We need a multi-wire saw for customers who slice 200 mm silicon and silicon carbide ingots into wafers. We'd build about 30 a year. It has to take a notched ingot up to 380 mm long and 40 kg and slice all of it in one cut. Slices must come off at least 0.78 mm thick, with no more than 20 µm thickness variation within a wafer. The process people want at least 20 m/s of wire speed. Silicon takes hours and carbide takes days, so it must run steadily without anyone touching it. Only water-based coolant may touch the wafers.

The bay is 5.0 m long and 2.3 m wide with 3.5 m headroom, measured over everything with the operator panel parked. The floor and the riggers allow 13 tonnes dry. On site there's 400 V three-phase on a 100 A feeder, 6 bar air, cooling water on G1 connections and a 100 mm mist extraction duct.

Think about the people around it too. Nobody should lift an ingot into the machine by hand. Nobody may reach a moving wire, and the guards must stay locked until it has stopped, even in a power cut. Wafers do break, and the pieces must come out without unthreading the wire. Worn parts that guide the wire in the cut must be changeable on site. Used coolant goes to a treatment room, at least 250 litres at a time, and I don't want people carrying it or dragging hoses through the hall.

# The design

**What the cut asks for**

Water-based coolant rules out loose abrasive in glycol or oil, so I put the abrasive on the wire. I choose 0.14 mm diamond wire at 20 to 30 N. At 30 N that is 30 / 0.0154 mm² = 1.95 GPa, as much as I want to ask of it. A pitch of 1.0 mm leaves slices of 0.86 mm, with 0.08 mm in hand for a kerf wider than the wire. I make the web 420 mm long, which takes 421 grooves.

Every turn pulls twice on each roller: 2 × 30 N × 421 = 25 kN. That load governs the frame and the bearings.

**Two large rollers or three small ones**

The ingot descends through the upper web and must stop short of the lower one. It travels 200 mm plus 10 mm of overcut, so with two rollers of 200 mm diameter it would strike the lower web before the cut was finished. A third roller below would open the loop, but adds another set of spindles and bearings. I take two rollers of 296 mm. At full feed 86 mm remain between ingot and lower web, enough for a perforated drawer inside the loop. It catches broken wafers and pulls out to the front after two screws, with the wire in place.

The axes are 540 mm apart, leaving a gap of 244 mm, or 22 mm each side of the ingot. Rocking the ingot shortens the contact and lets coolant into the kerf, but a pivot 300 mm above its axis would swing it 300 × sin 12° = 62 mm sideways, into a roller. It must therefore rock about its own axis, where no shaft can go. Two curved rails of 300 mm radius carry the cradle from outside. A 0.4 kW servo drives it through 20:1 and a 17:1 gear segment, ±12°.

**Holding the rollers still**

A cantilevered roller would be easy to change but would bend under 25 kN, so I support both ends. The rear unit locates the spindle with a roller bearing and a matched angular contact pair. The front unit has two cylindrical roller bearings and lets it grow. Cones and an M30 tie rod join the spindles to the roller. For a change, the tie rod and front unit come out forwards, the roller moves 33 mm off its cone, then leaves through the side door.

The foremost groove lies about 910 mm from the locating pair, so steel growth moves it some 11 µm per kelvin. Against a 20 µm target, that calls for tempered water through the bearing jackets and the hollow rollers. I aim for ±0.5 K.

The roller core is S355 tube with welded hubs. Polyurethane 6 mm thick is cast onto it and turned true to the cones; a blade roughs the grooves and a 90° insert finishes them.

**Frame and layout**

The rollers pull towards each other and compress the wall between their seats. In the front wall that is 12.6 kN over a land 212 × 230 mm, about 0.3 MPa. This suits mineral casting, which is weak in tension but damps well. The same thick walls in iron would weigh about three times as much: my estimate of 7 t for the three castings would become 21 t. A welded frame would be lighter but damps less, and needs its pipes fitted afterwards. At 30 a year, reusable moulds make sense. Threads, water pipes and cable conduits are cast in, and only the seats are machined.

The winders stand behind the chamber. Beside it, they would block the way out for the rollers. The electrical cabinet is 2.09 m long and 1.35 m deep; behind the machine, even turned crosswise, it would take the length to about 5.9 m. It goes above the winders.

**Feed and clamp**

The feed has 280 mm down and 25 mm up from loading height. A 0.75 kW braked servo, a 20:1 gearbox and a ball screw of 5 mm lead give 3000 / 20 × 5 = 750 mm/min. The slide is an iron box cast from a foam pattern, which suits its deep cavities at this volume. It houses the rocking drive above the spray, with a gaiter below.

The ingot is glued to a sacrificial beam on a hardened steel plate, under 60 kg together. Springs clamp the plate with 10 kN and cutting coolant at 100 bar releases it, so a power cut cannot drop the work. The cutting push is taken as 3 kN upward. A dock above the front slot carries a loading aid, which slides the plate in.

**Wire**

Wire runs forward and back between two spools, advancing a little each cycle. Each pack holds 95 km. The pack squeezes its barrel hard: 71 layers × 7.1 turns/mm × 30 N is 15 kN per mm of length. If no layer slackened, that would average 490 MPa over a 31 mm wall, and some 580 MPa at the bore. Structural steel would yield, so the spools are 42CrMo4 quenched and tempered to 34 HRC.

Each dancer needs 2 × 30 N × 0.272 m = 16 N m; a direct servo rated at 28 N m sets tension without weights. Its swing from centre to one stop stores only 230 mm of wire, 9 ms at full speed, so the spool drive must follow closely.

**Coolant, guards and making the rest**

The coolant tank is a trolley under the chamber. Its inside is 914 × 1214 mm and on average 344 mm deep, 380 litres to the lid; I fill it to 300. Fluid and power couplings close as it docks. The trough drains straight into it.

Seven locking switches hold four winder leaves, two lifting doors and the loading gate. They need current to unlock. Braking resistors take the rollers' energy at each reversal. In a power cut the drives lose their 24 V too, so the wire coasts to a stop behind locked guards.

Guards, tanks and panels are laser-cut and folded sheet, stainless wherever coolant runs. Bearing housings are cast iron, turned and ground; spindles are turned and ground 42CrMo4. Motors, gearboxes, rails, screws, bearings, pumps and switchgear are bought.

Assembly starts with the base and its feet, then the head and winder frames. Trough, drawer and rollers follow, then feed, nozzles and winders. Housings, service unit, cabinet, guards, hood and pendant go on next, and the trolley docks before the wire is threaded.

**Check against the brief**

- Bay: met. About 4.52 × 2.02 m and 3.14 m high with the pendant parked, in a bay of 5.0 × 2.3 m with 3.5 m headroom. In use the pendant swings outside that outline.
- Mass: met at 11.1 t dry against the 13 t allowed, to be confirmed by weighing.
- Ingot: met. The web takes 420 mm where 380 mm are asked, and the wire clears the crown by 10 mm. An ingot of 40 kg, with plate and beam, adds under 0.6 kN to the springs' 10 kN on the jaws. At the bottom the controller lets the feed dwell until the wire's bow has gone; how long that takes is to be tested. At full feed and full rock the jaws clear the web by only 9 mm.
- Slice thickness: 0.86 mm nominal; kerf to be tested.
- Thickness variation: to be tested, as are the water's ±0.5 K and the first roller's groove form.
- Wire speed: met, just under 25 m/s at 1613 rpm, where 20 m/s are asked. The roller motors then run 7.5% above their nominal 1500 rpm, which would still give 23 m/s.
- Cuts lasting days: missed for carbide until the filter can clean itself, as the coolant's entry below explains. Steady feed is to be tested: a three-day cut turns the feed motor at only about 0.2 rpm.
- Supply: met at 75 A of the feeder's 100 A in steady running, made up of 32 A per side and 11 A for auxiliaries. The peaks at each wire reversal are to be tested.
- Air, water and extraction: provided for at 6 bar, G1 and 100 mm bore.
- Only coolant on the wafers: met. The clamp's release circuit sits above the work, and a leaking piston could drip through its hole in the cradle. With oil that would foul the wafers, so the circuit runs on the cutting coolant, with booster and stainless cylinders to suit. This may cost seal life, so the cylinders need an endurance test on coolant before release. Grease is kept off by the gaiter under the rocking drive, the wiper round the slide and purge air at the roller bearings.
- Coolant: 300 litres against 250, met. The trolley rolls them to the treatment room and empties itself there with its own pump, so nobody carries coolant or drags a hose through the hall. The pump gives 4 bar and I estimate 3.4 bar of losses with a clean filter, so a clogging filter will soon cut the flow. To be tested. Carbide takes days, so the filter must clean itself while running; its room in the base has to be worked out.
- Guard locking: the locks hold without current, but no signal tells the safety relay's standstill monitor that the wire has stopped. That signal's source and wiring have to be worked out; stopping in a power cut is to be tested. Keeping hands off a moving wire is missed in two places. The drawer's front has two screws but no switch. It needs an eighth locking switch, whose place and cable have to be worked out; the switch takes six signal terminals, and only four of the 120 are free. The trough's 104 mm drain is open while the trolley is out. It needs a fixed cage standing up into the trough, which one flat fragment cannot cover, with openings worked out from the reach to the web; fragments may still clog it, which is to be tested.
- Broken wafers: missed for strays. The drawer brings out what falls into it, but it is only as wide as the ingot, so stray fragments can land on the lower web; how many is to be tested. Fixed sheets inside the loop must lead them into the drawer, at a slope still to be worked out; with its present rims, a drawer wider than the 244 mm between the rollers would strike their seal rings.
- Roller change: possible on site, but with only 1 mm clearance at each end, so a guided changing aid comes with each machine; this stays open until the aid is designed.
- Loading without lifting: not met yet. The dock is there, but the loading aid, which comes with each machine, has to be designed first.

One more weak spot is the cladding. Its M6 screws have 0.3 mm of play all round, while many of their threads sit in cast-in sleeves. The mould must hold those sleeves closely, or holes will need easing.

Five changes are not in the model that follows yet, and hold up release: the standstill monitor's signal, the drawer's locking switch, the cage over the drain, the sheets that lead fragments into the drawer, and the self-cleaning filter. The loading aid and the roller changing aid are not in it either; both still have to be designed, and hold up release too.

design.py (build123d, millimetres) builds the pieces and their assembly, and ends with product, the parts list, where each made piece names the folder of its shop programs. Its other words: bodies: what moves as one, the first standing still; joins: how the copies of a body hold; joints: a tree, each at 0 in the pose drawn; stops: copies that meet at the end of a range; couples: gears, screws, belts and cables; cables: drawn only; order: each copy with the way it comes from, and how far; show: about six seconds of the product at work; slings: cloth or cord fast to two bodies; yearly: how many are made in a year; spec: the ratings, loads, sizes and flows of such a product; drives: what moves each axis; tools: tool points with their payload; harnesses: wires and cables with their ends, holds and runs, cut to length. Part 1 of 10:

FILE: design.py
"""Multi-wire wafer saw: two grooved rollers, a rocking feed above them, a winder on each side behind.

The datum lies on the floor, in the plane of symmetry, under the loading front. Castings, panels and other
single pieces are dimensioned from that datum; turned, repeated and bought pieces from their own axis or seat.
"""
import math
from collections import defaultdict, namedtuple
from contextlib import contextmanager
from functools import cache

from build123d import *


# ---------------------------------------------------------------- sizes
SHEET, HEAVY_SHEET = 2, 3
DRILL_POINT = 0.3  # in diameters
SEAL_SEAT = 2.3  # depth of the recess for an O-ring of 3
BUTTON_HOLE = 22.3  # IEC 60947-5-1
G_EIGHTH, G_QUARTER, G_HALF, G_ONE = 9.728, 13.157, 20.955, 33.249  # ISO 228 pipe threads
PIPE_PITCH = {G_EIGHTH: 0.907, G_QUARTER: 1.337, G_HALF: 1.814, G_ONE: 2.309}

# Base and feet
BASE_X, BASE_FRONT, BASE_REAR, BASE_BOTTOM, BASE_TOP, DECK_Z = 700, 50, 3070, 330, 650, 860
TUNNEL_X, TUNNEL_END, HOSE_PORTS, LIFTING_BORE = 485, 1140, ((535, 468), (632, 468)), (694, 430)
TUNNEL_SLOPE = ((TUNNEL_X, 428), (378, 498))
FOOT_X, FOOT_Y, FOOT_TOP, FOOT_FLANGE, FOOT_BOX, MOUNT_H = 605, (225, 2875), 308, 28, 107, 45

# Head frame
HEAD_X, HEAD_FRONT, HEAD_REAR, CORNER_TOP = 698, 100, 1380, 2080
CHAMBER_X, CHAMBER_FRONT, CHAMBER_REAR, CEILING_Z, ROOF_Z = 610, 270, 1000, 1860, 2000
MID_Y = (CHAMBER_FRONT + CHAMBER_REAR) / 2
PAD, PAD_TOP = 305, 1497  # the bearing pads' faces, from the chamber's middle
SILL_IN, SILL_OUT, SILL_Z = 480, 648, 975
SLOT_X, SLOT_TOP = 250, 1780
COLUMN_X, COLUMN_TOP, CHANNEL_Y, CHANNEL_Z = 260, 2850, 1110, 2100
EXHAUST_AT, DOOR_LOCK, GATE_LOCK = (500, 800), (575, 500), (0, 130)  # on the roof
WINDOW_X, WINDOW_Z, FLAP_Y = (305, 584), (1560, 1812), 1200

# Rollers and their bearing units; lengths count from the roller's middle
ROLLER_X, ROLLER_Z, ROLLER_D, ROLLER_END, COAT = 270, 1172, 296, 250, 6
CORE_D, HUB_D, HUB_L, CONE_D = ROLLER_D - 2 * COAT, 250, 45, 110
WIRE_D, GROOVE_PITCH, WEB_Y = 0.14, 1, (432, 852)
GROOVES = (WEB_Y[1] - WEB_Y[0]) // GROOVE_PITCH + 1
DRAWN_PITCH = 10 * GROOVE_PITCH  # of the wire, which lies in every groove: one turn in ten
UNIT_D, UNIT_FLANGE, UNIT_BOLTS, COVER_BOLTS, COLLAR_D = 250, 330, 290, 222, 200
NOSE_D, NOSE_END, UNIT_SEAT_L, LEAD_IN = 244, PAD + 45, 50, (3, 6)  # a unit's inner and outer seat; lead-in: how much wider, and how long
NIP = 0.03  # on the outer rings of a fixed unit
JOURNAL, BEARING_D, NOSE_SEAT, ROLLER_BEARING_W, BALL_BEARING_W = 120, 180, 320, 46, 28
FIXED_FACE, FIXED_SEAT, FLOAT_FACE, FLOAT_SEAT, FLANGE_T = HEAD_REAR - MID_Y, 680, MID_Y - HEAD_FRONT, 470, 25
FIXED_NUT, FLOAT_NUT = FIXED_SEAT + 2 * BALL_BEARING_W, FLOAT_SEAT + ROLLER_BEARING_W
TIE_D, TIE_HEAD, TIE_TIP, SPINDLE_END, ROLLER_MOTOR_FACE = 30, 542, 268, 845, 986
CONE_TIP, CONE_TAPER, CONE_SEAL, NECK_D, FINE_PITCH = ROLLER_END - 32, 4, ROLLER_END - 18, 140, 2
PIN_AT, PIN_D, PIN_L, PIN_PROUD = (0, 82), 12, 24, 10  # drive pins of rollers and spools
SHOULDER_D, JACKING = 162, [(x, 0) for x in (-UNIT_BOLTS / 2, UNIT_BOLTS / 2)]
COVER_FACE, TIE_TOP, LANCE_SEAT, TIE_PORT = FLOAT_FACE + FLANGE_T + 15, TIE_HEAD + 20, -170, 185
UNION_D, UNION_PORTS, UNION_REACH = 60, {"in": (140, 34), "out": (220, 16)}, 205  # ports: angle and height
UNION_FLATS, TIE_PILOT, SPINDLE_NUT = 54, (TIE_D + 0.95, 30), (155, 24)  # pilot and nut: diameter and length
PURGE_R, PURGE_ANGLE = 155, 202.5  # where the air enters a seal ring
NOZZLE_X, NOZZLE_Z, NOZZLE_D, NOZZLE_END = 358, 1408, 40, PAD - 10
NOZZLE_SOCKET, NOZZLE_PLAY, NOZZLE_SEALANT = (12, 22), 3, 0.15  # in a block; at the pipe's blind end, along it and round it
LIP_TILT, JET_ANGLE = 15, 25  # the lip below the level, the jets against the lip
BASKET_Z, BASKET_Y, BASKET_WING = 1045, (HEAD_FRONT - 2, MID_Y + PAD + 25), ((50, 0), (100, 41))

# Feed, rocking and work, at loading height
INGOT_D, INGOT_Z, FEED_RANGE, ROCK_ANGLE = 200, 1490, (-280, 25), 12
PLATE_Z, PLATE_NECK, PLATE_TOP, CRADLE_Z, CRADLE_TOP = 1628, 1645, 1662, 1675, 1705
CRADLE_X, CRADLE_END, CHEEK, CLAMP_Y = 95, 256, 25, (MID_Y - 90, MID_Y + 90)
CLAMP_BAR_T, CLAMP_STROKE, CRADLE_RIM, JAW_END, PLATE_LEAD = 10, 2.5, 112, CRADLE_END - 20, (4, 20)  # lead: how much, and how long
PISTON_ROOM = (10, 33)  # floor and ceiling in a clamp cylinder
JAW_LEDGE = (46, 60.2)  # the mounting plate slides in on it
ARC_R, ARC_HALF, ARC_BLOCK_ANGLE, ARC_H, ARC_SHIM = 300, 30, 12, 24, 2
GEAR_MODULE, SEGMENT_TEETH, SEGMENT_HALF, PINION_TEETH, GEAR_W = 2.5, 272, 12, 16, 20
PINION_Z = INGOT_Z + GEAR_MODULE * (SEGMENT_TEETH + PINION_TEETH) / 2
GEAR_Y, PLATE_STOP = MID_Y - CRADLE_END + CHEEK, MID_Y + CRADLE_END - CHEEK
ROCK_FACE, ROCK_BRACKET_T = GEAR_Y + 35, 15
SLIDE_X, SLIDE_END, SLIDE_WALL, SLIDE_Z, SLIDE_DECK, SLIDE_BOX, SLIDE_TOP = 240, 300, 20, 1745, 1930, 2320, 2770
RAIL_X, RAIL_Z, RAIL_L, RAIL_H, CARRIAGE_Z = 165, 2420, 800, 55, (2385, 2705)
SLIDE_BACK = CHAMBER_REAR - RAIL_H
SCREW_Y, SCREW_LEAD, NUT_Z, SUPPORT_Z, SUPPORT_SEAT, FEED_FACE, BUFFER_H = 1035, 5, 2420, 2545, 63, 2720, 40

# Winder
WINDER_X, WINDER_TOP, WINDER_REAR, WINDER_SILL = 930, 1952, 3110, 925
SPINE_X, SPINE_FRONT, PEDESTAL_X, PEDESTAL_Y = 258, 2170, 800, (2580, 2884)
SPOOL_X, SPOOL_Z, SPOOL_D, SPOOL_L, SPOOL_BORE, SPOOL_SEAT, PACK_D = 545, 1046, 226, 340, 127, 45, 210
SPOOL_JOURNAL, SPOOL_BEARING_D, SPOOL_BEARING_W, SPOOL_BEARINGS, SPOOL_UNIT_D = 70, 110, 20, (-5, -130), 150
DRUM_D, SPOOL_UNIT_L, ARBOR_END, SPOOL_PURGE = 190, 160, SPOOL_SEAT + SPOOL_L - 8, (0, -85)
SPOOL_CLAMP_Y, SPOOL_LAND = 2831, 16  # the coupling's hub on the motor; the seats at the ends of the spool's bore
WIRE_X = SPOOL_X - PACK_D / 2
PULLEY_D, PULLEY_R, HOLDER_FACE, HOLDER_BACK = 200, 90, -20, -36  # PULLEY_R: at the groove's root
DANCER_Y, DANCER_Z, DANCER_ARM, DANCER_SWING, DANCER_PLATE = 2868, 1428, 272, 25, 18
PULLEY_Z, DANCER_PORT, ARM_JET = DANCER_Z + DANCER_ARM, (2840, 1565), (0, -16)
DANCER_STOPS, STOP_SPIGOT = [(y, DANCER_Z + 152) for y in (DANCER_Y - 112, DANCER_Y + 112)], 16  # the spigot is pressed into the plate
WIRE_Z = PULLEY_Z + PULLEY_R
TRAVERSE_Y, TRAVERSE_Z, TRAVERSE_REACH, TRAVERSE_RANGE = 2345, PULLEY_Z - 2 * PULLEY_R, 270, (-40, 260)
MODULE_Y, MODULE_H = (1890, 2420), 46
OPENING_Y, LEAF_W, LEAF_Z, ROD_D, ROD_Z, SWITCH_X = (1430, 3033), 545, WINDER_SILL + 7.2, 12, 1925, 822
LANES = {"rear": (919, 22), "front": (891, 22), "middle": (848, 48)}  # sliding leaves: middle plane and thickness
LEAF_TRAVEL = {"rear": 1000, "front": OPENING_Y[1] - OPENING_Y[0] - LEAF_W - 4, "middle": (OPENING_Y[1] - OPENING_Y[0] - LEAF_W) / 2}
LEAF_STROKE = LEAF_TRAVEL | {"front": LEAF_TRAVEL["front"] - LEAF_TRAVEL["middle"]}  # the front leaf's is that against the middle leaf
REAR_LOCK, REAR_LEAD, TONGUE_T, TONGUE_SLOT = (895, 1800), (BASE_REAR + 22, 1530), 4, 19  # x and z; y and z of its cable; slot: from a switch's end
WALL_STEP, REAR_BORE = 865, (3088, 1400)  # the niche that it stands in; where its cable enters the winder frame
SKIRT_BOTTOM, HATCH_Y, HATCH_Z = 325, (1486, 2690), (377, 790)
HATCH_LOCK_Y, HATCH_LOCK_Z, HATCH_HINGE_Z = 1994, (421, 714), (440, 719)

# Cabinet and service unit
CABINET_X, CABINET_Y, CABINET_Z, DOOR_T = 676, (1555, 3640), (1968, 2802), 24
CABINET_MID, CABINET_DOOR_H, CABINET_LOCK, CABINET_HINGE = 2386, 828, (588, 336), 304
CABINET_AXES, BAYS, PLATE_X = (1569, 2928, 3629), ((1595, 2185), (2301, 2891), (3002, 3592)), 380
COOLER_X, COOLER_Y = -400, (1900, 3203)
PLATE_GAPS, PROP_Y, PLATE_RAILS = (2240, 2940), (3190, 3490), 335
ISOLATOR_BOX = (200, 240, 110)  # under the floor
RESISTOR_AT, RESISTOR_LEADS, SHAFT_AT, SHAFT, SHAFT_TOP = (300, 2320), 100, (190, 3340), (100, 40), CABINET_Z[1] + 10
COOLER_PORT, HOSE_CLIP_AT, HOSE_PITCH, REBATE = (200, 100, 110), (-55, 2550), 50, 18
DOOR_SWING, HINGE_AXIS, FLUSH_PIN = 110, 6, (7.3, -5)
SERVICE_X, SERVICE_REAR, SERVICE_Z, BEAM_X = 660, 3560, 400, 600
WATER_X, WATER_Y, WATER_TOP, WATER_PUMP, FILLER = (-820, 100), (3570, 3780), 815, (-604, 3705), (-742, 3632)
DRAIN_COCK = (55, SERVICE_Z + 22)
ELBOW_X, ELBOW_Z, RETURN_PIPE, GAUGE_AT = -745, (555, 618, 681, 744), (-790, 478), (-655, 3588)

# Cladding
SKIN_X, SKIN_Z, SKIN_SEAMS = 735, (670, 2625), (268, 1027, 1281)
HOOD_X, HOOD_FRONT, HOOD_REAR, HOOD_TOP = 700, -15, 1553, 3010
POST_X, POST_Y, POST_W, FRAME_TOP = 668, (45, 1254), 60, HOOD_TOP - 2 * SHEET
SCREW_ROWS, TOP_ROW, HOOD_ROWS = (711, 1347, 1948), 2584, (2749, 2993)
FRONT_DOOR_X, FRONT_DOOR_Z, FRONT_DOOR_T, NOTCH_Z, KNEE_X = (31, 453), (950, 1389), 52, 1263, 352
GUIDE_W, GUIDE_OUT, LIFT_X, LIFT_Z, LIFT_W, LIFT_H = 35, 658, 643, 1790, 760, 930
LIFT_STROKE, LIFT_MID = LIFT_Z - SILL_Z, LIFT_X - 12.5
GATE_Y, GATE_Z, GATE_TOP, GATE_STROKE, GATE_GUIDE_Y = 86, 1668, 2175, 375, 72
GATE_CATCH, LIFT_CATCH, CLEAT_Y, FASCIA_X = (232, 1800), (385, LIFT_Z + 40), 1470, 656
DOCK_Y, DOCK_Z, DOCK_SCREW_X, DOCK_SCREW_Z = 47, (1822, 1995), 273, (1849, 1982)
STOP_BUTTON, READER, RINSE_PORT = (82, 962), (1222, 985), (1142, 835)  # y and z on the side

# Trolley
TANK_X, TANK_Y, TANK_Z, TANK_FALL, LID_T, TANK_PLAY = 460, (-120, 1100), (30, 410), 55, 5, 4
PUSH_X, PUSH_Y, PUSH_Z, PIPE_D = 415, -152, (222, 393, 915), 40
PIPE = (PIPE_D, 80, 2)  # diameter, bend radius, wall
CASTOR_X, CASTOR_Y, CASTOR_H, WHEEL_D, TRAIL = 606, -46, 160, 125, 38
DRAIN_PUMP, DRAIN_PORT, DRAIN_X, DRAIN_Y, DRAIN_Z = (195, 5), 102, 335, -220, 442
FLUID_PUMP, FLUID_PUMP_H, FLUID_PORT, SUCTION, SAMPLE_END = (-178, -45), 88, (-108, -45, -305), 345, (-395, -200)
LATCH_AT, LATCH_PIVOT, LATCH_LIFT, LEVEL_AT = (-592, -25, 262), 12, 10, (-420, -55)

# Cutting fluid, tempering water, air and grease
Hose = namedtuple("Hose", "kind d port")
FLUID_HOSE, WATER_HOSE, RETURN_HOSE = Hose("grey PVC hose DN25", 32, G_ONE), Hose("black EPDM hose DN19", 27, G_ONE), Hose("black EPDM hose DN12", 19, G_HALF)
UNION_HOSE, AIR_HOSE, PURGE_HOSE = Hose("blue PU hose DN9", 12, G_QUARTER), Hose("blue PU hose DN6", 8, G_EIGHTH), Hose("blue PU hose DN4", 6, 5)
OIL_HOSE, GREASE_HOSE = Hose("black pressure hose DN2, 400 bar", 5, G_EIGHTH), Hose("black PA hose DN2", 4, 6)
PIPE_WALL = 1.5  # of pipes that are cast in
PORT_DEPTH = {5: 6, 6: 8, G_EIGHTH: 8, G_QUARTER: 10, G_HALF: 14, G_ONE: 18}
TRAY_X, TRAY_Y, TRAY_Z, TIE_Y, PORT_Z = 150, (1690, 3100), 975, (1720, 2170, 2620, 3070), 992
FRONT_LANE, REAR_LANE, MAIN_LANE, AIR_LANE = 120, 86, 46, 10  # on the tray, left and right: jacket returns; fluid and water; purge and clamp air
TRAY_LANES = {-MAIN_LANE: FLUID_HOSE, MAIN_LANE: WATER_HOSE, -AIR_LANE: AIR_HOSE, AIR_LANE: AIR_HOSE, **dict.fromkeys((-FRONT_LANE, -REAR_LANE, REAR_LANE, FRONT_LANE), RETURN_HOSE)}
DECK_PORT, LINK_Z, DRIP_HOLE, DRIP_Z = (215, 1520), 960, (330, 1600), 600
BAY_X, BAY_Y, BAY_FLOOR, BAY_UNIT_X, FILTER_H, REAR_DUCT = 440, (1500, 2680), 400, 570, 110, (545, 565)
RETURN_PORT_Y, GREASE_PORT_Y, SPOOL_AIR_Z, CLAMP_AIR, COLUMN_PORT = 2860, 2300, 905, (-400, MID_Y - 243), (225, 2815)
COUPLER_X, COUPLER_Z, COUPLER_Y = FLUID_PUMP[0] + FLUID_PORT[0], TANK_Z[1] + FLUID_PUMP_H + FLUID_PORT[1], (335, 1050)
EXCHANGER_AT, EXCHANGER_PORTS, BATTERY_AT, GROMMET_Y = (3300, 1100), (25, 233, 132), (3400, 1700), 3360
AIR_UNIT_AT, VALVES_AT, PUMP_OUTLET, BACK_NOTCH_X, DIVIDER_Z = (3490, 1830), (3490, 1625), (75, 65), -200, 2600

# Electrics
RISER_Y, RISER, SEAL_T, RISER_LANE = (1870, 2596, 3350), (100, 300), 10, 25  # openings in the cabinet's floor
LOW_ENTRY, HIGH_ENTRY = (0, 2110), (130, 2700)  # and in its front end
SEAL_Z = CABINET_Z[0] + HEAVY_SHEET + SEAL_T / 2
SUPPLY_GLAND, EARTH_STUD = (-250, 3598), (-120, 2200)
SPINE_PLATE_Y, SPINE_PLATE_Z, SPINE_TIE_Z, SPINE_TABS = (1600, 3090), (1560, 1800), 1760, (1650, 2950)
BRIDGE_X, BRIDGE_Y, BRIDGE_DIP = 230, (2955, 3085), 100
POST_FACE, HEAD_RAIL_X, HEAD_RAIL_Y, HEAD_LANE_Z = 3525, 340, (330, 1370), 2070
CONDUIT_D, CONDUIT_Z, CONDUIT_OUT, BUNG_D, CHAMBER_BUNG, SWITCH_LEAD_Z = 22, 1930, 520, 20, (412, MID_Y + 60, CEILING_Z + 15), 1700
LINER_AT, LAMP_AT, FEELER_AT, FEELER_LEAD, TRAVERSE_LEAD = (2770, 1802), (2565, 1832), (2640, 1754), (2700, 1799), (1825, 1650)  # y and z on the winder frame
BASE_DUCT, DUCT_ROWS, GEAR_ROWS, TERMINAL_PITCH, TERMINALS = (150, 560), (-80, 150), (-150, 30, 255), 3.5, 120
DRIVE_Z, DRIVE_PORTS = 90, {"bus": 47, "encoder": 67, "control": 87, "power": 137, "mains": 207, "brake": 240}  # ports: from the mounting plate
DRIVE_SIZES = {"Roller drive": (260, 400, 260), "Winder drive": (135, 290, 230), "Small drive": (70, 168, 180)}
DRIVE_BAYS = ({"slide": ("Small drive", 1700), "traverse": ("Small drive", 1790), "roller": ("Roller drive", 1980)},  # slide: feed left, rocking right
              {"dancer": ("Winder drive", 2506), "spool": ("Winder drive", 2686)}, {})
GEAR_SIZES = {"Breaker": (54, 85, 75, 3), "Contactor": (70, 140, 150), "Motor starter": (45, 120, 100),
              "Power supply": (70, 125, 125), "Controller": (280, 125, 120, 8), "Safety relay": (135, 100, 115, 6), "Terminal row": (160, 58, 48, 20),
              "Fuse terminals": (160, 90, 80, 20), "Signal terminals": (TERMINALS * TERMINAL_PITCH, 58, 48, 30)}
SWITCHGEAR = {-1: ([("Terminal row", 0)], [("Motor starter", -60), ("Motor starter", 0), ("Motor starter", 60), ("Power supply", 170)],
                   [("Contactor", -120), ("Contactor", -10), ("Breaker", 100), ("Breaker", 180), ("Breaker", -195)]),
              1: ([("Signal terminals", 0)], [("Fuse terminals", -110), ("Board carrier", 140)], [("Controller", -80), ("Safety relay", 160)])}
TIE_HOLE, SLIDE_TIE, BOARD, BOARD_Z = 8, (560, 2380), (100, 72, 1.6), 20
BOARD_PINS = {"J1": ("+10V", "GND", "L_P", "L_N", "+10V", "GND", "R_P", "R_N", "L_FEELER", "R_FEELER"), "J2": ("+24V", "GND", "L_FORCE", "R_FORCE", "L_BREAK", "R_BREAK")}

# Pendant
ARM_AT, ARM_ANGLE, ARM_REACH, ARM_W, ARM_H, ARM_Z = (255, 500), -59.3, 1160, 75, 115, 3082
PENDANT_ANGLE, PENDANT_W, PENDANT_H, PENDANT_TOP, PENDANT_FRONT = -43.3, 440, 456, 1846, 120
SCREEN_Z, KEYS_X, KEYS_Z, LENS_Z, LENS_H = -188, (-103, -25, 118), -374, 73, 57.5
BUZZER_Z, COUPLING_SEAT = LENS_Z + 4 * LENS_H, 94
DROP_W, DROP_T, DROP_TOP, BEACON_X, GRIP_X, GRIP_Z = 85, 59, 2975, -107, -296, -162

# Catalogue sizes of servo motors and planetary gearboxes
Flanged = namedtuple("Flanged", "square bolts screw spigot spigot_h flange shaft shaft_l body")
ROLLER_MOTOR = Flanged(220, 235, 12, 200, 4, 20, 55, 116, 385)
WINDER_MOTOR = Flanged(180, 200, 12, 114.3, 3.2, 18, 35, 79, 210)
FEED_MOTOR = Flanged(80, 90, 6, 70, 3, 8, 19, 35, 150)
ROCK_MOTOR = Flanged(60, 70, 5, 50, 3, 7.5, 14, 30, 136)
TRAVERSE_MOTOR = ROCK_MOTOR._replace(body=100)
FEED_GEARBOX = Flanged(90, 100, 6, 80, 10, 8, 22, 48, 127)
ROCK_GEARBOX = Flanged(60, 70, 5, 50, 7, 6, 16, 37, 98)
GEARBOX_RATIO = 20

# Metric screws: pitch, clearance hole, cap head, key
Metric = namedtuple("Metric", "pitch clear head key")
METRIC = {4: Metric(0.7, 4.5, 7, 3), 5: Metric(0.8, 5.5, 8.5, 4), 6: Metric(1, 6.6, 10, 5), 8: Metric(1.25, 9, 13, 6), 10: Metric(1.5, 11, 16, 8),
          12: Metric(1.75, 13.5, 18, 10), 16: Metric(2, 17.5, 24, 14), 20: Metric(2.5, 22, 30, 17), 24: Metric(3, 26, 36, 19), 30: Metric(3.5, 33, 45, 22)}
SCREW_LENGTHS = (8, 10, 12, 16, 20, 25, 30, 35, 40, 50, 60, 70, 80, 90, 100, 110, 120, 130, 140)

STAINLESS, MILD, ALLOY, ALUMINIUM, IRON = "stainless steel 304", "mild steel S235", "alloy steel 42CrMo4", "aluminium 6061-T6", "cast iron GJL-300"
BRUSHED, GREEN, GREY, LIGHT, DARK, BLUE = "stainless steel", "#1f4a48 paint", "#9a9aa0 paint", "#c6c9d2 paint", "#2e2d2c paint", "#2c4a9a paint"
BLACK, YELLOW, RED = "black plastic", "#e0c820 plastic", "#d01c14 plastic"

# ---------------------------------------------------------------- features, used inside BuildPart
CUT = Mode.SUBTRACT
UP, DOWN, FRONT, BACK, RIGHT, LEFT = (0, 0, 1), (0, 0, -1), (0, -1, 0), (0, 1, 0), (1, 0, 0), (-1, 0, 0)
DATUM, FLIP = Location(), Rot(180, 0, 0)
SIDES = {-1: "Left", 1: "Right"}
PIECES, HOLES, PORTS, BUNDLES = {}, defaultdict(dict), defaultdict(dict), defaultdict(dict)
Pipe = namedtuple("Pipe", "points d radius")
ScrewHole = namedtuple("ScrewHole", "place size tapped start end head sunk")  # along -z of place, from start to end


def at(point, way=UP):
    """A place with its z along way; unless that stands upright, its y points up."""
    return Location(Plane(point, x_dir=Vector(UP).cross(Vector(way)) if way[0] or way[1] else RIGHT, z_dir=way))


def both(size, middle=0):
    return (middle - size, middle + size)


def polar(radius, angle):
    """A point at an angle from the upright, positive to the right."""
    return (radius * math.sin(math.radians(angle)), radius * math.cos(math.radians(angle)))


def symmetric(half):
    """A whole outline from its right half."""
    return [*half, *[(-p[0], *p[1:]) for p in reversed(half) if p[0]]]


def oblong(u, v, radius=0):
    return [(a, b, radius) for a, b in ((u[0], v[0]), (u[1], v[0]), (u[1], v[1]), (u[0], v[1]))]


def across(axis, station):
    """The sketch plane across an axis: X shows y and z, Y shows x and z, Z shows x and y."""
    return {"X": Plane.YZ.offset(station), "Y": Plane.XZ.offset(-station), "Z": Plane.XY.offset(station)}[axis]


def outline_sketch(plane, outline):
    """Corners are (u, v) or (u, v, radius); a negative radius is a chamfer."""
    with BuildSketch(plane) as sketch:
        Polygon(*[p[:2] for p in outline], align=None)
        for u, v, radius in [p for p in outline if len(p) == 3 and p[2]]:
            (fillet if radius > 0 else chamfer)(sketch.vertices().sort_by_distance((u, v, 0))[0], abs(radius))
    return sketch.sketch


def prism(axis, outline, span, mode=Mode.ADD):
    extrude(outline_sketch(across(axis, min(span)), outline), max(span) - min(span), dir=getattr(Axis, axis).direction, mode=mode)


def block(x, y, z, mode=Mode.ADD):
    with Locations((min(x), min(y), min(z))):
        Box(*[abs(b - a) for a, b in (x, y, z)], align=Align.MIN, mode=mode)


def rounds(axis, d, span, centres=((0, 0),), mode=Mode.ADD):
    """Bosses or, with CUT, holes along an axis."""
    with BuildSketch(across(axis, min(span))) as sketch:
        with Locations(*centres):
            Circle(d / 2)
    extrude(sketch.sketch, max(span) - min(span), dir=getattr(Axis, axis).direction, mode=mode)


def bores(axis, d, span, centres=((0, 0),)):
    rounds(axis, d, span, centres, CUT)


def hexagon(flats, span, mode=Mode.ADD):
    prism("Z", [polar(flats / math.sqrt(3), 60 * k) for k in range(6)], span, mode)


def turned(*profile, mode=Mode.ADD):
    """A closed profile of (diameter, z) or (diameter, z, radius), revolved about z."""
    revolve(outline_sketch(Plane.XZ, [(p[0] / 2, *p[1:]) for p in profile]), Axis.Z, mode=mode)


def stepped(start, *steps, bore=0, mode=Mode.ADD):
    """A shaft along z from start; each step is (diameter, the z at which it ends)."""
    starts = [start, *[z for _, z in steps]]
    turned((bore, start), *[p for (d, z), z0 in zip(steps, starts) for p in ((d, z0), (d, z))], (bore, starts[-1]), mode=mode)


def sleeve(bore, outside, span, edge=0.5):
    """A ring along z with its four edges chamfered."""
    turned(*oblong((bore, outside), span, -edge))


def groove(root, span, mouth):
    """A groove about z, outside or inside, from the diameter of its root to that of its mouth."""
    turned(*oblong(sorted((root, mouth)), span), mode=CUT)


def box_tube(width, height, wall, length):
    prism("Z", oblong(both(width / 2), both(height / 2), 2 * wall), (0, length))
    prism("Z", oblong(both(width / 2 - wall), both(height / 2 - wall), wall), (0, length), CUT)


def bent(points, d, radius, wall=0, mode=Mode.ADD):
    """Rod or tube along a centre line."""
    with BuildLine() as path:
        FilletPolyline(*points, radius=radius) if len(points) > 2 else Line(*points)
    with BuildSketch(Plane(points[0], z_dir=Vector(points[1]) - Vector(points[0]))) as section:
        Circle(d / 2)
        if wall:
            Circle(d / 2 - wall, mode=CUT)
    sweep(section.sketch, path.wire(), mode=mode)


def mitred(points, d, radius):
    """A round section along a centre line, each of whose bends is two mitres."""
    corners = [Vector(point) for point in points]
    line = corners[:1]
    for before, corner, after in zip(corners, corners[1:], corners[2:]):
        turn = math.radians((corner - before).get_angle(after - corner))
        line += [corner + (end - corner).normalized() * radius * (math.tan(turn / 2) - math.tan(turn / 4)) for end in (before, after) if turn > 0.01]
    with BuildLine() as path:
        Polyline(*line, corners[-1])
    with BuildSketch(Plane(corners[0], z_dir=corners[1] - corners[0])) as section:
        Circle(d / 2)
    sweep(section.sketch, path.wire(), transition=Transition.RIGHT)


def gallery(d, start, *moves):
    """A pipe that is cast into a frame; each move is an axis and the station that it runs to, or a point."""
    points = [start]
    for move in moves:
        points.append(tuple(move[1] if axis == move[0] else v for axis, v in zip("XYZ", points[-1])) if isinstance(move[0], str) else move)
    return Pipe(points, d, 1.5 * d)


def shifted(points, shifts, closed=False):
    """The corners of a line whose legs are each moved to their left."""
    corners = [Vector(*p[:2]) for p in points]
    normals = [Vector(UP).cross(b - a).normalized() for a, b in zip(corners, corners[1:] + corners[:closed])]
    moved = []
    for k, corner in enumerate(corners):
        i, j = (k - 1, k) if closed else (max(k - 1, 0), min(k, len(normals) - 1))
        m, n = normals[i], normals[j]
        turn = m.cross(n).Z
        step = Vector(shifts[i] * n.Y - shifts[j] * m.Y, shifts[j] * m.X - shifts[i] * n.X) / turn if abs(turn) > 1e-9 else n * shifts[j]
        moved.append((corner + step, turn))
    return moved


def folded(axis, line, span, t=SHEET, inside=None):
    """Sheet with parallel bends, of inside radius t unless given; the metal lies to the left of the line."""
    inner, inside = shifted(line, [t] * len(line)), inside or t
    radius = lambda turn: 0 if abs(turn) < 1e-9 else inside + t if turn > 0 else inside
    prism(axis, [(*p, radius(turn)) for p, (_, turn) in zip(line, inner)] + [(p.X, p.Y, radius(-turn)) for p, turn in reversed(inner)], span)


def tray(outline, depths, plane=Plane.XY, t=SHEET):
    """Sheet whose outer face is the anticlockwise outline, with a flange folded down along each edge that has a depth."""
    depths = depths if isinstance(depths, tuple) else (depths,) * len(outline)
    web = shifted(outline, [2 * t * bool(depth) for depth in depths], closed=True)
    extrude(outline_sketch(plane, [(p.X, p.Y) for p, _ in web]), t, dir=-plane.z_dir)
    for k, depth in enumerate(depths):
        if depth:
            after = (k + 1) % len(web)
            start, end = (plane.from_local_coords(web[i][0]) for i in (k, after))
            way = (end - start).normalized()
            relief = [2 * t * (depths[i] > 0 and web[j][1] < 0.99) for i, j in ((k - 1, k), (after, after))]  # at blunt corners
            start, end = start + way * relief[0], end - way * relief[1]
            section = Plane(start, x_dir=way.cross(plane.z_dir), z_dir=way)
            with BuildSketch(section) as bend:
                with Locations((0, 2 * t)):
                    Circle(2 * t)
                    Circle(t, mode=CUT)
                Rectangle(2 * t, 2 * t, align=Align.MIN, mode=Mode.INTERSECT)
            extrude(bend.sketch, (end - start).length, dir=way)
            lead, trail = ((t - 0.2) * (depths[i] > 0 and web[j][1] > 0.99) for i, j in ((k - 1, k), (after, after)))  # closes square corners
            extrude(outline_sketch(section.offset(-lead), oblong((t, 2 * t), (2 * t, depth))), (end - start).length + lead + trail, dir=way)


def gear_teeth(teeth, numbers, width, inner=0):
    """Involute teeth of 20 degrees, tooth 0 upright; with an inner radius, a segment."""
    pitch = GEAR_MODULE * teeth / 2
    base = pitch * math.cos(math.radians(20))
    involute = lambda r: math.tan(a := math.acos(min(base / r, 1))) - a
    half = lambda r: math.degrees((math.pi * GEAR_MODULE / 4 - 0.04) / pitch + involute(pitch) - involute(r))
    root, tip = pitch - 1.25 * GEAR_MODULE, pitch + GEAR_MODULE
    with BuildSketch() as sketch:
        with BuildLine():
            flanks = [[polar(r, 360 * k / teeth + hand * half(r)) for r in (root, max(root, base), pitch, tip)][::-hand] for k in numbers for hand in (-1, 1)]
            for n, flank in enumerate(flanks):
                ThreePointArc(*(flank[:3] if n % 2 else flank[1:]))
                if base > root:
                    Line(*(flank[2:] if n % 2 else flank[:2]))
            for one, other in zip(flanks, flanks[1:] + ([] if inner else flanks[:1])):
                Line(one[-1], other[0])
            if inner:
                ends = [polar(inner, 360 * k / teeth) for k in (numbers[0], numbers[-1])]
                Line(flanks[0][0], ends[0])
                ThreePointArc(ends[0], (0, inner), ends[1])
                Line(ends[1], flanks[-1][-1])
        make_face()
    extrude(sketch.sketch, width, dir=UP)


def screw_holes(piece):
    """Drills, sinks and taps a piece for the screws that the assembly puts through it or into it."""
    cutters = []
    for hole in HOLES[piece].values():
        d = hole.size if hole.tapped else METRIC[hole.size].clear
        cutters.append(Solid.make_cylinder(d / 2, hole.end - hole.start, Plane(hole.place).offset(-hole.end)))
        if hole.sunk:
            cutters.append(Solid.make_cylinder(METRIC[hole.size].head / 2 + 0.5, hole.sunk, Plane(hole.place)))
    add(cutters, mode=CUT)


def ports(piece):
    """Taps a piece for the fittings of the hoses that the assembly leads to it."""
    add([Solid.make_cylinder(port.size / 2, port.end, Plane(port.place).offset(-port.end)) for port in PORTS[piece].values()], mode=CUT)


@cache
def pipework(pipes, wall):
    with BuildPart() as part:
        for pipe in pipes():  # only the cable conduits have round bends
            (bent if pipe.d == CONDUIT_D else mitred)(pipe.points, pipe.d + 2 * wall, pipe.radius)
    return part.part


def sleeves(book):
    """The outside of a cast-in sleeve for each thread or lined hole; its square foot holds it against turning and pulling."""
    for hole in [hole for hole in book.values() if not hole.head]:
        radius, foot = max(0.65 * hole.size, hole.size / 2 + 2), hole.place * Pos(Z=-hole.end - 3)
        corner = Plane(foot * Pos(-radius - 0.5, -radius - 0.5))
        yield Solid.make_cylinder(radius, hole.end + 3 - hole.start, Plane(foot)) + Solid.make_box(2 * radius + 1, 2 * radius + 1, 3, corner)


@cache
def piping(inserts, pipes):
    """The outside of a casting's pipes with their sockets."""
    with BuildPart() as part:
        add([pipework(pipes, PIPE_WALL), *sleeves(PORTS[inserts])])
    return part.part


def cast_round(inserts, pipes, casting):
    """A mineral casting, with room for its pipes and sleeves."""
    add(casting)
    add(piping(inserts, pipes), mode=CUT)
    add(list(sleeves(HOLES[inserts])), mode=CUT)


def insert_set(inserts, pipes, casting):
    """Pipes and sleeves as they lie in the casting, each flush with its face."""
    add(piping(inserts, pipes))
    add(casting, mode=Mode.INTERSECT)
    add(pipework(pipes, 0), mode=CUT)
    ports(inserts)
    add(list(sleeves(HOLES[inserts])))
    screw_holes(inserts)


def tie_slots(piece):
    """A pair of slots in a sheet for each cable tie that the wiring puts on it."""
    for place, d in BUNDLES[piece].values():
        with BuildSketch(Plane(place)) as sketch:
            with Locations(*[(0, v) for v in both(max(math.ceil(d / 2), 3) + 2)]):
                SlotOverall(12, 4)
        extrude(sketch.sketch, HEAVY_SHEET, dir=-Plane(place).z_dir, mode=CUT)


def tie_hole_places(piece):
    """Either side of each cable that is tied across a tube."""
    return [place * Pos(Y=v) for place, d in BUNDLES[piece].values() if abs(Plane(place).x_dir.Z) < 0.5 for v in both(math.ceil((d + TIE_HOLE) / 2))]


def tie_holes(piece, wall):
    with Locations(*tie_hole_places(piece)):
        Hole(TIE_HOLE / 2, wall)


def cable_holes(piece):
    """A hole in a seal for each cable or bundle that the wiring leads through it."""
    for place, d in BUNDLES[piece].values():
        bores("Z", d, (0, SEAL_T), [(place.position.X, place.position.Y)])


def made(name, material, finish, **more):
    PIECES[name] = {"folder": name.lower().replace(" ", "_"), "material": material, "finish": finish, **more}
    return cache


def bought(name, sold_as, finish, grams, material="steel", **more):
    PIECES[name] = {"bought": sold_as, "finish": finish, "grams": grams, "material": material, **more}
    return cache


def thread(male, d, pitch, start, end, centre=(0, 0)):
    """A thread along the piece's z."""
    return {"male": male, "d": d, "pitch": pitch, "from": [*centre, start], "to": [*centre, end]}


def pipe_thread(male, size, start, end, centre=(0, 0)):
    return thread(male, size, PIPE_PITCH[size], start, end, centre)


# ---------------------------------------------------------------- standard parts
@cache
def make_cap_screw(d, length):
    with BuildPart() as part:
        turned((0, -length), (d - 1, -length), (d, 0.5 - length), (d, 0), (METRIC[d].head, 0), (METRIC[d].head, 0.9 * d), (METRIC[d].head - 0.2 * d, d), (0, d))
        hexagon(METRIC[d].key, (0.45 * d, d), CUT)
    return part.part


@cache
def make_button_screw(d, length):
    with BuildPart() as part:
        head = {4: 7.6, 5: 9.5, 6: 10.5, 8: 14}[d]
        crown, rim = (head / 4, 0.55 * d), (head / 2, 0.15 * d)
        with BuildSketch(Plane.XZ):
            with BuildLine():
                Polyline(crown, (0, crown[1]), (0, -length), (d / 2, -length), (d / 2, 0), (rim[0], 0), rim)
                RadiusArc(crown, rim, 0.65 * head)
            make_face()
        revolve(axis=Axis.Z)
        hexagon(METRIC[d].key - 1, (0.2 * d, d), CUT)
    return part.part


def flanged_case(size, length):
    """The square case of a servo motor or gearbox: flange face on z = 0, body below."""
    corners = [polar(size.bolts / 2, 45 + 90 * k) for k in range(4)]
    prism("Z", oblong(both(size.square / 2), both(size.square / 2), 0.06 * size.square), (-length, 0))
    rounds("Z", size.spigot - 0.04, (0, size.spigot_h))
    return corners


def servo_sockets(size):
    """The mouths of the power and the encoder socket."""
    cover = min(0.9 * size.square, 90)
    return [(0, size.square / 2 + 0.2 * cover, -z) for z in (0.55 * size.body, size.body - 0.45 * cover)]


def servo_case(size):
    cover = min(0.9 * size.square, 90)
    corners = flanged_case(size, size.body - 0.3 * cover)
    bores("Z", 2 * METRIC[size.screw].clear, (-size.body, -size.flange), corners)
    block(both(cover / 3), both(cover / 3), (-size.body, 0.3 * cover - size.body))  # encoder
    for (_, y, z), d in zip(servo_sockets(size), (0.22 * size.square, 0.24 * cover)):
        rounds("Y", d, (size.square / 2, y), [(0, z)])
    bores("Z", size.shaft + 0.2, (-0.76 * size.body, size.spigot_h))


def servo_shaft(size):
    turned((0, -0.75 * size.body), (size.shaft, -0.75 * size.body), (size.shaft, size.shaft_l - 1), (size.shaft - 2, size.shaft_l), (0, size.shaft_l))


def gearbox_case(size, motor):
    flanged_case(size, size.flange)
    rounds("Z", size.bolts - METRIC[size.screw].head - 2, (-size.body, 0))
    prism("Z", oblong(both(size.square / 2), both(size.square / 2), 4), (-size.body, 16 - size.body))
    stepped(-size.body, (motor.spigot, 4 - size.body), (2 * motor.shaft + 0.2, 45 - size.body), (size.shaft + 0.2, size.spigot_h), mode=CUT)


def gearbox_shaft(size):
    rounds("Z", size.shaft, (45 - size.body, size.shaft_l))


def gearbox_hub(size, motor):
    rounds("Z", 2 * motor.shaft, (5 - size.body, 44.8 - size.body))
    bores("Z", motor.shaft, (-size.body, motor.shaft_l + 2 - size.body))


def bearing_ring(bore, outside, width, outer, rows=1, rollers=False):
    """One ring of a rolling bearing on z = 0; the inner one carries the rolling elements as a band."""
    mean, depth = (bore + outside) / 2, (outside - bore) / 2
    ball = min(0.5 * depth, 0.7 * width / rows) + 0.1 * outer
    stepped(0, (outside if outer else mean - 0.3 * depth, width), bore=mean + 0.3 * depth if outer else bore)
    for row in range(rows):
        with BuildSketch(Plane.XZ) as track:
            with Locations((mean / 2, width * (row + 0.5) / rows)):
                Rectangle(ball, ball) if rollers else Circle(ball / 2)
        revolve(track.sketch, Axis.Z, mode=CUT if outer else Mode.ADD)


def lock_nut(d, outside, height):
    stepped(0, (outside, height), bore=d)
    with PolarLocations(outside / 2, 4):
        Box(outside / 14, outside / 12, 2 * height, mode=CUT)


def o_ring(bore, cord):
    Torus((bore + cord) / 2, cord / 2)


@bought("Drive pin", f"ISO2338 {PIN_D}x{PIN_L}", "ground steel", 21)
def make_drive_pin():
    with BuildPart() as part:
        turned((0, 0), (PIN_D, 0, -1.2), (PIN_D, PIN_L, -1.2), (0, PIN_L))
    return part.part


def bellows_coupling(outside, length, low_bore, high_bore):
    hub, fold = 0.3 * length, 0.4 * length / 8
    folds = [(outside * (0.94 if k % 2 else 0.8), hub + k * fold) for k in range(9)]
    turned((low_bore, 0), (outside, 0), (outside, hub), *folds, (outside, length - hub), (outside, length), (high_bore, length),
           (high_bore, length - hub), (0.74 * outside, length - hub), (0.74 * outside, hub), (low_bore, hub))


def hinge_leaf(section, fixed, centre=(0, HINGE_AXIS)):
    """A leaf of a stop hinge 56 long; the pin lies along y, and the sloping backs meet at full swing."""
    pin = [centre]
    prism("Y", section, both(28))
    rounds("Y", 10, both(28), pin)
    if fixed:
        bores("Y", 10.4, both(12.1), pin)
        rounds("Y", 5, both(28), pin)
    else:
        for end in both(1):
            bores("Y", 10.4, (12 * end, 28 * end), pin)
        bores("Y", 5.1, both(28), pin)


HINGE_BACK = (9.5, HINGE_AXIS + 9.5 / math.tan(math.radians(DOOR_SWING / 2)))
FLAT_LEAF = [(0, HINGE_AXIS), (4, 0), (20, 0), (20, 8), HINGE_BACK]
STOP_HINGE, EDGE_HINGE = "weld-on stop hinge 56 x 40, 110 degrees, stainless", "weld-on cabinet edge hinge 56, 110 degrees, stainless"
CLIP_IN = [(21, -20), (21, -10), (23.1, -SHEET - 0.1), (22, -SHEET - 0.1), (22, 0)]  # a barbed neck for a button hole in sheet
FLUSH_HINGE = "weld-on flush hinge 56, 110 degrees, stainless"
QUARTER_TURN, PLUNGER = "clip-in quarter-turn lock 22, double bit, grip 26, with detents", "index plunger M16 x 1.5, pin 8, sprung"
STOP_UNIT = "emergency stop button 22 mm, one-piece, 40 mm head, twist release, 2 NC, with lead"


@bought("Hinge blade", STOP_HINGE, BRUSHED, 90, STAINLESS)
def make_hinge_blade():
    with BuildPart() as part:
        hinge_leaf(FLAT_LEAF, True)
    return part.part


@bought("Hinge leaf", STOP_HINGE, BRUSHED, 80, STAINLESS)
def make_hinge_leaf():
    with BuildPart() as part:
        hinge_leaf([(-x, z) for x, z in FLAT_LEAF], False)
    return part.part


@bought("Edge hinge blade", EDGE_HINGE, BRUSHED, 90, STAINLESS)
def make_edge_hinge_blade():
    with BuildPart() as part:
        hinge_leaf([(0, HINGE_AXIS), (5, 1), (5, -DOOR_T), (9.5, -DOOR_T), HINGE_BACK], True)
    return part.part


@bought("Edge hinge leaf", EDGE_HINGE, BRUSHED, 80, STAINLESS)
def make_edge_hinge_leaf():
    with BuildPart() as part:
        hinge_leaf([(-x, z) for x, z in FLAT_LEAF], False)
    return part.part


@bought("Flush hinge blade", FLUSH_HINGE, BRUSHED, 60, STAINLESS)
def make_flush_hinge_blade():
    with BuildPart() as part:
        hinge_leaf([FLUSH_PIN, (7.3, -DOOR_T), (12, -DOOR_T), (12, -5)], True, FLUSH_PIN)
    return part.part


@bought("Flush hinge leaf", FLUSH_HINGE, BRUSHED, 45, STAINLESS)
def make_flush_hinge_leaf():
    with BuildPart() as part:
        hinge_leaf([FLUSH_PIN, (2, -5), (2, -22), (5, -22)], False, FLUSH_PIN)
    return part.part


@bought("Lock housing", QUARTER_TURN, "chrome", 45, "zinc")
def make_lock_housing():
    with BuildPart() as part:
        turned((12.2, -20), *CLIP_IN, (30, 0), (27, 5), (18, 5), (18, -4), (12.2, -4))
    return part.part


@bought("Lock tongue", QUARTER_TURN, "zinc steel", 50)
def make_lock_tongue():
    with BuildPart() as part:
        stepped(-DOOR_T - 5.1, (12, -4), (8, 4))
        block(both(5.5), both(1), (-4, 4))
        prism("Z", oblong((-50, 10), both(10), 5), (-DOOR_T - 5.1, -DOOR_T - 2.1))
    return part.part


@bought("Panel nut", "panel nut M22 x 1.5", "zinc steel", 10, threads=[thread(False, 22, 1.5, 0, -5)])
def make_panel_nut():
    with BuildPart() as part:
        hexagon(27, (-5, 0))
        bores("Z", 22, (-5, 0))
    return part.part


@bought("Plunger body", PLUNGER, BRUSHED, 50, STAINLESS, threads=[thread(True, 16, 1.5, 0, -14)])
def make_plunger_body():
    with BuildPart() as part:
        stepped(-14, (16, 18))
        hexagon(19, (0, 8))
        bores("Z", 8.1, (-14, 18))
    return part.part


@bought("Plunger pin", PLUNGER, BRUSHED, 40, STAINLESS)
def make_plunger_pin():
    with BuildPart() as part:
        turned((0, -28), (6, -28), (8, -27), (8, 18), (16, 18), (14, 26), (25, 30), (25, 36, 2), (0, 36))
    return part.part


@bought("Buffer", "rubber buffer 30 x 40, stud M8", "black rubber", 50, "rubber", threads=[thread(True, 8, 1.25, 0, -14)])
def make_buffer():
    with BuildPart() as part:
        turned((0, -14), (8, -14), (8, 0), (30, 0), (30, BUFFER_H, 3), (0, BUFFER_H))
    return part.part


@bought("Stop button body", STOP_UNIT, BLACK, 60, "PA6", threads=[thread(True, 22, 1.5, 0, -20)])
def make_stop_button_body():
    with BuildPart() as part:
        stepped(-45, (20, -20), (22, 0), (30, 12))
        bores("Z", 12.2, (-10, 12))
    return part.part


@bought("Stop button head", STOP_UNIT, RED, 15, "PA6")
def make_stop_button_head():
    with BuildPart() as part:
        turned((0, -5), (12, -5), (12, 17), (40, 17), (40, 32, 7), (0, 34))
    return part.part


@bought("Stop shroud", "protective shroud for a 40 mm stop button", YELLOW, 45, "PA6")
def make_stop_shroud():
    with BuildPart() as part:
        prism("Z", symmetric([(40, -36), (40, 42, 39)]), (0, 42))
        prism("Z", symmetric([(31, -36), (31, 33, 30)]), (2, 42), CUT)
        bores("Z", BUTTON_HOLE, (0, 2))
    return part.part


@bought("Guard switch", "safety door switch 46 x 195 with gland, locking 2500 N, 24 V", RED, 550, "PA6-GF30")
def make_guard_switch():
    # The tongue enters the head from the back or the front; a spring locks it, and current frees it.
    with BuildPart() as part:
        prism("Z", oblong(both(23), (-195, -38), 5), (0, 48))
        block(both(20), (-38, 0), (0, 40))
        block(both(12), both(3, -TONGUE_SLOT), (0, 40), CUT)
        rounds("Y", 20, (-210, -195), [(0, 22)])
        screw_holes("Guard switch")
    return part.part


# ---------------------------------------------------------------- base and frames
MOUNT = "levelling machine mount 190, spindle M24 x 1.5 with square and lock nut, 4000 kg"
# The standard parts that are fixed in one mould are listed as one set
INSERTS = "stainless cast-in threaded sleeves, pipe sockets, stock tube, bends and tees"


@bought("Mount pad", MOUNT, "black rubber", 600, "rubber NBR")
def make_mount_pad():
    with BuildPart() as part:
        turned((0, 0), (176, 0), (182, 10), (0, 10))
    return part.part


@bought("Mount cup", MOUNT, "#dcd860 paint", 5000, threads=[thread(True, 24, 1.5, MOUNT_H, MOUNT_H + 55)])
def make_mount_cup():
    # The spindle turns in the cup by the square that stands in the foot's window: 4 down, 25 up
    with BuildPart() as part:
        turned((0, 10), (190, 10), (190, MOUNT_H - 12, 6), (24, MOUNT_H - 12), (24, MOUNT_H + 55), (0, MOUNT_H + 55))
        hexagon(36, (MOUNT_H - 8, MOUNT_H))  # lock nut
        prism("Z", oblong(both(8.5), both(8.5), -1.5), (MOUNT_H + 55, MOUNT_H + 72))
    return part.part


FOOT_BOSS = 72
FOOT_WINDOW = symmetric([(35, FOOT_BOSS, 3), (42, 64, 3), (89, 64, 12), (89, 264, 12)])


@made("Foot", "ductile iron", LIGHT)
def make_foot():
    with BuildPart() as part:
        prism("X", symmetric([(FOOT_BOX, MOUNT_H), (FOOT_BOX, FOOT_TOP - FOOT_FLANGE, 4), (172, FOOT_TOP - FOOT_FLANGE), (172, FOOT_TOP)]), both(95))
        prism("X", FOOT_WINDOW, both(95), CUT)
        bores("Z", 24, (MOUNT_H, FOOT_BOSS))
        screw_holes("Foot")
    return part.part


def base_galleries():
    # From the trolley's coupling to the filter; from the drip trays to the trolley; roller water and grease to the deck
    filter_z, drip_y = BAY_FLOOR + FILTER_H, DRIP_HOLE[1]
    yield gallery(25, (COUPLER_X, TUNNEL_END, COUPLER_Z), ("Y", 1340), (-BAY_UNIT_X, 1340, filter_z), ("Y", BAY_Y[0]))
    yield gallery(22, (0, drip_y, DECK_Z - 80), ("Z", DRIP_Z), ("Y", TUNNEL_END))
    yield gallery(19, (-DRIP_HOLE[0], drip_y, DECK_Z), ("Z", DECK_Z - 60), (0, drip_y, DECK_Z - 100), (DRIP_HOLE[0], drip_y, DECK_Z - 60), ("Z", DECK_Z))
    for s, start in ((-1, (-BASE_X, RETURN_PORT_Y, RETURN_PIPE[1])), (1, (BAY_X, GREASE_PORT_Y, RETURN_PIPE[1]))):
        yield gallery(8 if s < 0 else 4, start, ("X", s * 330), ("Y", DECK_PORT[1]), ("Z", 720), ("X", s * DECK_PORT[0]), ("Z", DECK_Z))

@cache
def base_casting():
    with BuildPart() as part:
        prism("Z", symmetric([(BASE_X, BASE_FRONT, 20), (BASE_X, BASE_REAR)]), (FOOT_TOP, BASE_TOP))
        block(both(BASE_X), (581, 2700), (FOOT_TOP, BASE_BOTTOM), CUT)  # leaves the pads for the feet
        block(both(BASE_X), (HEAD_REAR + 3, BASE_REAR), (BASE_TOP, DECK_Z))
        prism("Y", symmetric([(TUNNEL_X, FOOT_TOP), *TUNNEL_SLOPE, (TUNNEL_SLOPE[1][0], BASE_TOP)]), (BASE_FRONT, TUNNEL_END), CUT)
        for s in SIDES:
            prism("X", oblong(BAY_Y, (BAY_FLOOR, HATCH_Z[1]), 30), (s * BAY_X, s * BASE_X), CUT)  # bays for filter and grease pump
            bores("X", 75, (s * 378, s * BASE_X), [LIFTING_BORE])  # for the lifting bars
            bores("X", 92, (s * (BASE_X - 4), s * BASE_X), [LIFTING_BORE])
            bores("X", 22, (s * (BASE_X - 40), s * BASE_X), [(1273, 492)])
            bores("Y", 80, (2600, BASE_REAR), [(s * REAR_DUCT[0], REAR_DUCT[1])])
        bores("Y", 72, (BASE_FRONT, 250), [(-605, 463), *HOSE_PORTS])
        bores("Y", 100, (TUNNEL_END, BASE_REAR), [(-BASE_DUCT[0], BASE_DUCT[1])])  # cables to the trolley
        bores("Y", 25.2, (TUNNEL_END, TUNNEL_END + 30), [(0, DRIP_Z)])
    return part.part


@made("Base", "mineral cast", GREEN)
def make_base():
    with BuildPart() as part:
        cast_round("Base inserts", base_galleries, base_casting())
    return part.part


@bought("Base inserts", f"{INSERTS}, set for the base", BRUSHED, 5000, STAINLESS)
def make_base_inserts():
    with BuildPart() as part:
        insert_set("Base inserts", base_galleries, base_casting())
    return part.part


def union_port(s, name):
    """Where a hose of the rotary union meets the head frame's front."""
    x, z = polar(UNION_REACH, UNION_PORTS[name][0])
    return (s * ROLLER_X + x, HEAD_FRONT, ROLLER_Z + z)


def head_galleries():
    # Pipes pass from the rear wall to the front wall in the sills, one above the other
    sill, water_z, air_z, return_z, roller_return_z = 595, 930, 880, 800, 760
    water_y, air_y, fluid_y, roof_z = (260, 1020), (295, 975), 1220, 1930
    low, high = both(UNIT_D / 2 - 5, ROLLER_Z)
    # Cutting fluid to both nozzles and both rinse sockets
    yield gallery(28, (-MAIN_LANE, HEAD_REAR, PORT_Z), ("Y", fluid_y), ("Z", NOZZLE_Z + 20))
    yield gallery(25, (-NOZZLE_X, MID_Y + PAD, NOZZLE_Z), ("Y", fluid_y), ("X", NOZZLE_X), ("Y", MID_Y + PAD))
    yield gallery(8, (-MAIN_LANE, fluid_y, ROLLER_Z), ("Y", RINSE_PORT[0]), ("Z", RINSE_PORT[1]))
    yield gallery(12, (-HEAD_X, *RINSE_PORT), ("X", HEAD_X))
    # Tempering water: a main through the right sill, up through each jacket and each roller, and back one by one from the jackets, in one pipe from the rollers
    yield gallery(16, (MAIN_LANE, HEAD_REAR, PORT_Z), ("Y", water_y[1]), ("Z", water_z))
    yield gallery(19, (-ROLLER_X, water_y[1], low), ("Z", water_z), ("X", sill), ("Y", water_y[0]), ("X", -ROLLER_X), ("Z", low))
    yield gallery(12, (union_port(1, "out")[0] + 15, 160, roller_return_z), ("X", -sill), ("Y", 1300), ("X", -DECK_PORT[0]), ("Z", LINK_Z + 15))
    yield gallery(8, (-DECK_PORT[0], HEAD_REAR, LINK_Z), ("Y", 1300))
    # Purge air: a main through the left sill, and a branch to each seal ring
    yield gallery(6, (-AIR_LANE, HEAD_REAR, PORT_Z), ("Y", air_y[1]), ("Z", air_z))
    yield gallery(8, (NOZZLE_X, air_y[1], air_z), ("X", -sill), ("Y", air_y[0]), ("X", NOZZLE_X))
    purge_x, purge_z = polar(PURGE_R, PURGE_ANGLE)
    for e, water, air in zip(both(1), water_y, air_y):
        yield gallery(16, (ROLLER_X, water, water_z), ("Z", low))
        for s in SIDES:
            yield gallery(5, (s * ROLLER_X - e * purge_x, air, air_z), ("Z", ROLLER_Z + purge_z), ("Y", MID_Y + e * PAD))
    for s in SIDES:
        yield gallery(8, union_port(s, "in"), ("Y", water_y[0]), ("Z", water_z))
        yield gallery(8, union_port(s, "out"), ("Y", 160), ("Z", roller_return_z))
        yield gallery(8, (s * ROLLER_X, 170, high), ("Z", 1335), ("X", s * sill), ("Z", return_z), ("Y", 1260), ("X", s * FRONT_LANE), ("Z", PORT_Z), ("Y", HEAD_REAR))
        yield gallery(8, (s * ROLLER_X, 1305, high), ("Z", 1335), ("X", s * REAR_LANE), ("Z", PORT_Z), ("Y", HEAD_REAR))
        yield from conduits(s).values()
    # Air for the clamp's booster, and grease for the feed
    yield gallery(6, (AIR_LANE, HEAD_REAR, PORT_Z), ("Y", 1335), ("Z", roof_z), ("X", -300), ("Y", CLAMP_AIR[1]), ("X", CLAMP_AIR[0]), ("Z", ROOF_Z))
    yield gallery(4, (DECK_PORT[0], HEAD_REAR, LINK_Z), ("Y", 1335), ("X", 668), ("Z", roof_z), ("X", COLUMN_PORT[0]), ("Z", COLUMN_PORT[1]), ("Y", CHAMBER_REAR))


def conduits(s):
    # Cable conduits in the head frame, each from its device up to the roof
    up = ("Z", CONDUIT_Z), ("X", s * CONDUIT_OUT), ("Z", ROOF_Z)
    ways = {"stop button": ((s * 655, STOP_BUTTON[0] + 20, STOP_BUTTON[1]), ("Y", 170), *up),
            "door button": ((s * HEAD_X, *READER), ("X", s * 655), *up),
            "guard switch": ((s * 560, HEAD_REAR, 1885), ("Y", 1290), ("Z", ROOF_Z))}
    return {name: gallery(CONDUIT_D, *way)._replace(radius=30) for name, way in ways.items()}


def unit_bores(profile):
    """The four seats of the bearing units; profile gives diameters and stations from the chamber to a wall's outer face."""
    for x in both(ROLLER_X):
        for e, face in zip(both(1), (FLOAT_FACE, FIXED_FACE)):
            outline = [(x + d / 2, MID_Y + e * z) for d, z in [(0, PAD), *profile(face), (0, face)]]
            revolve(outline_sketch(across("Z", ROLLER_Z), outline), Axis((x, 0, ROLLER_Z), BACK), mode=CUT)
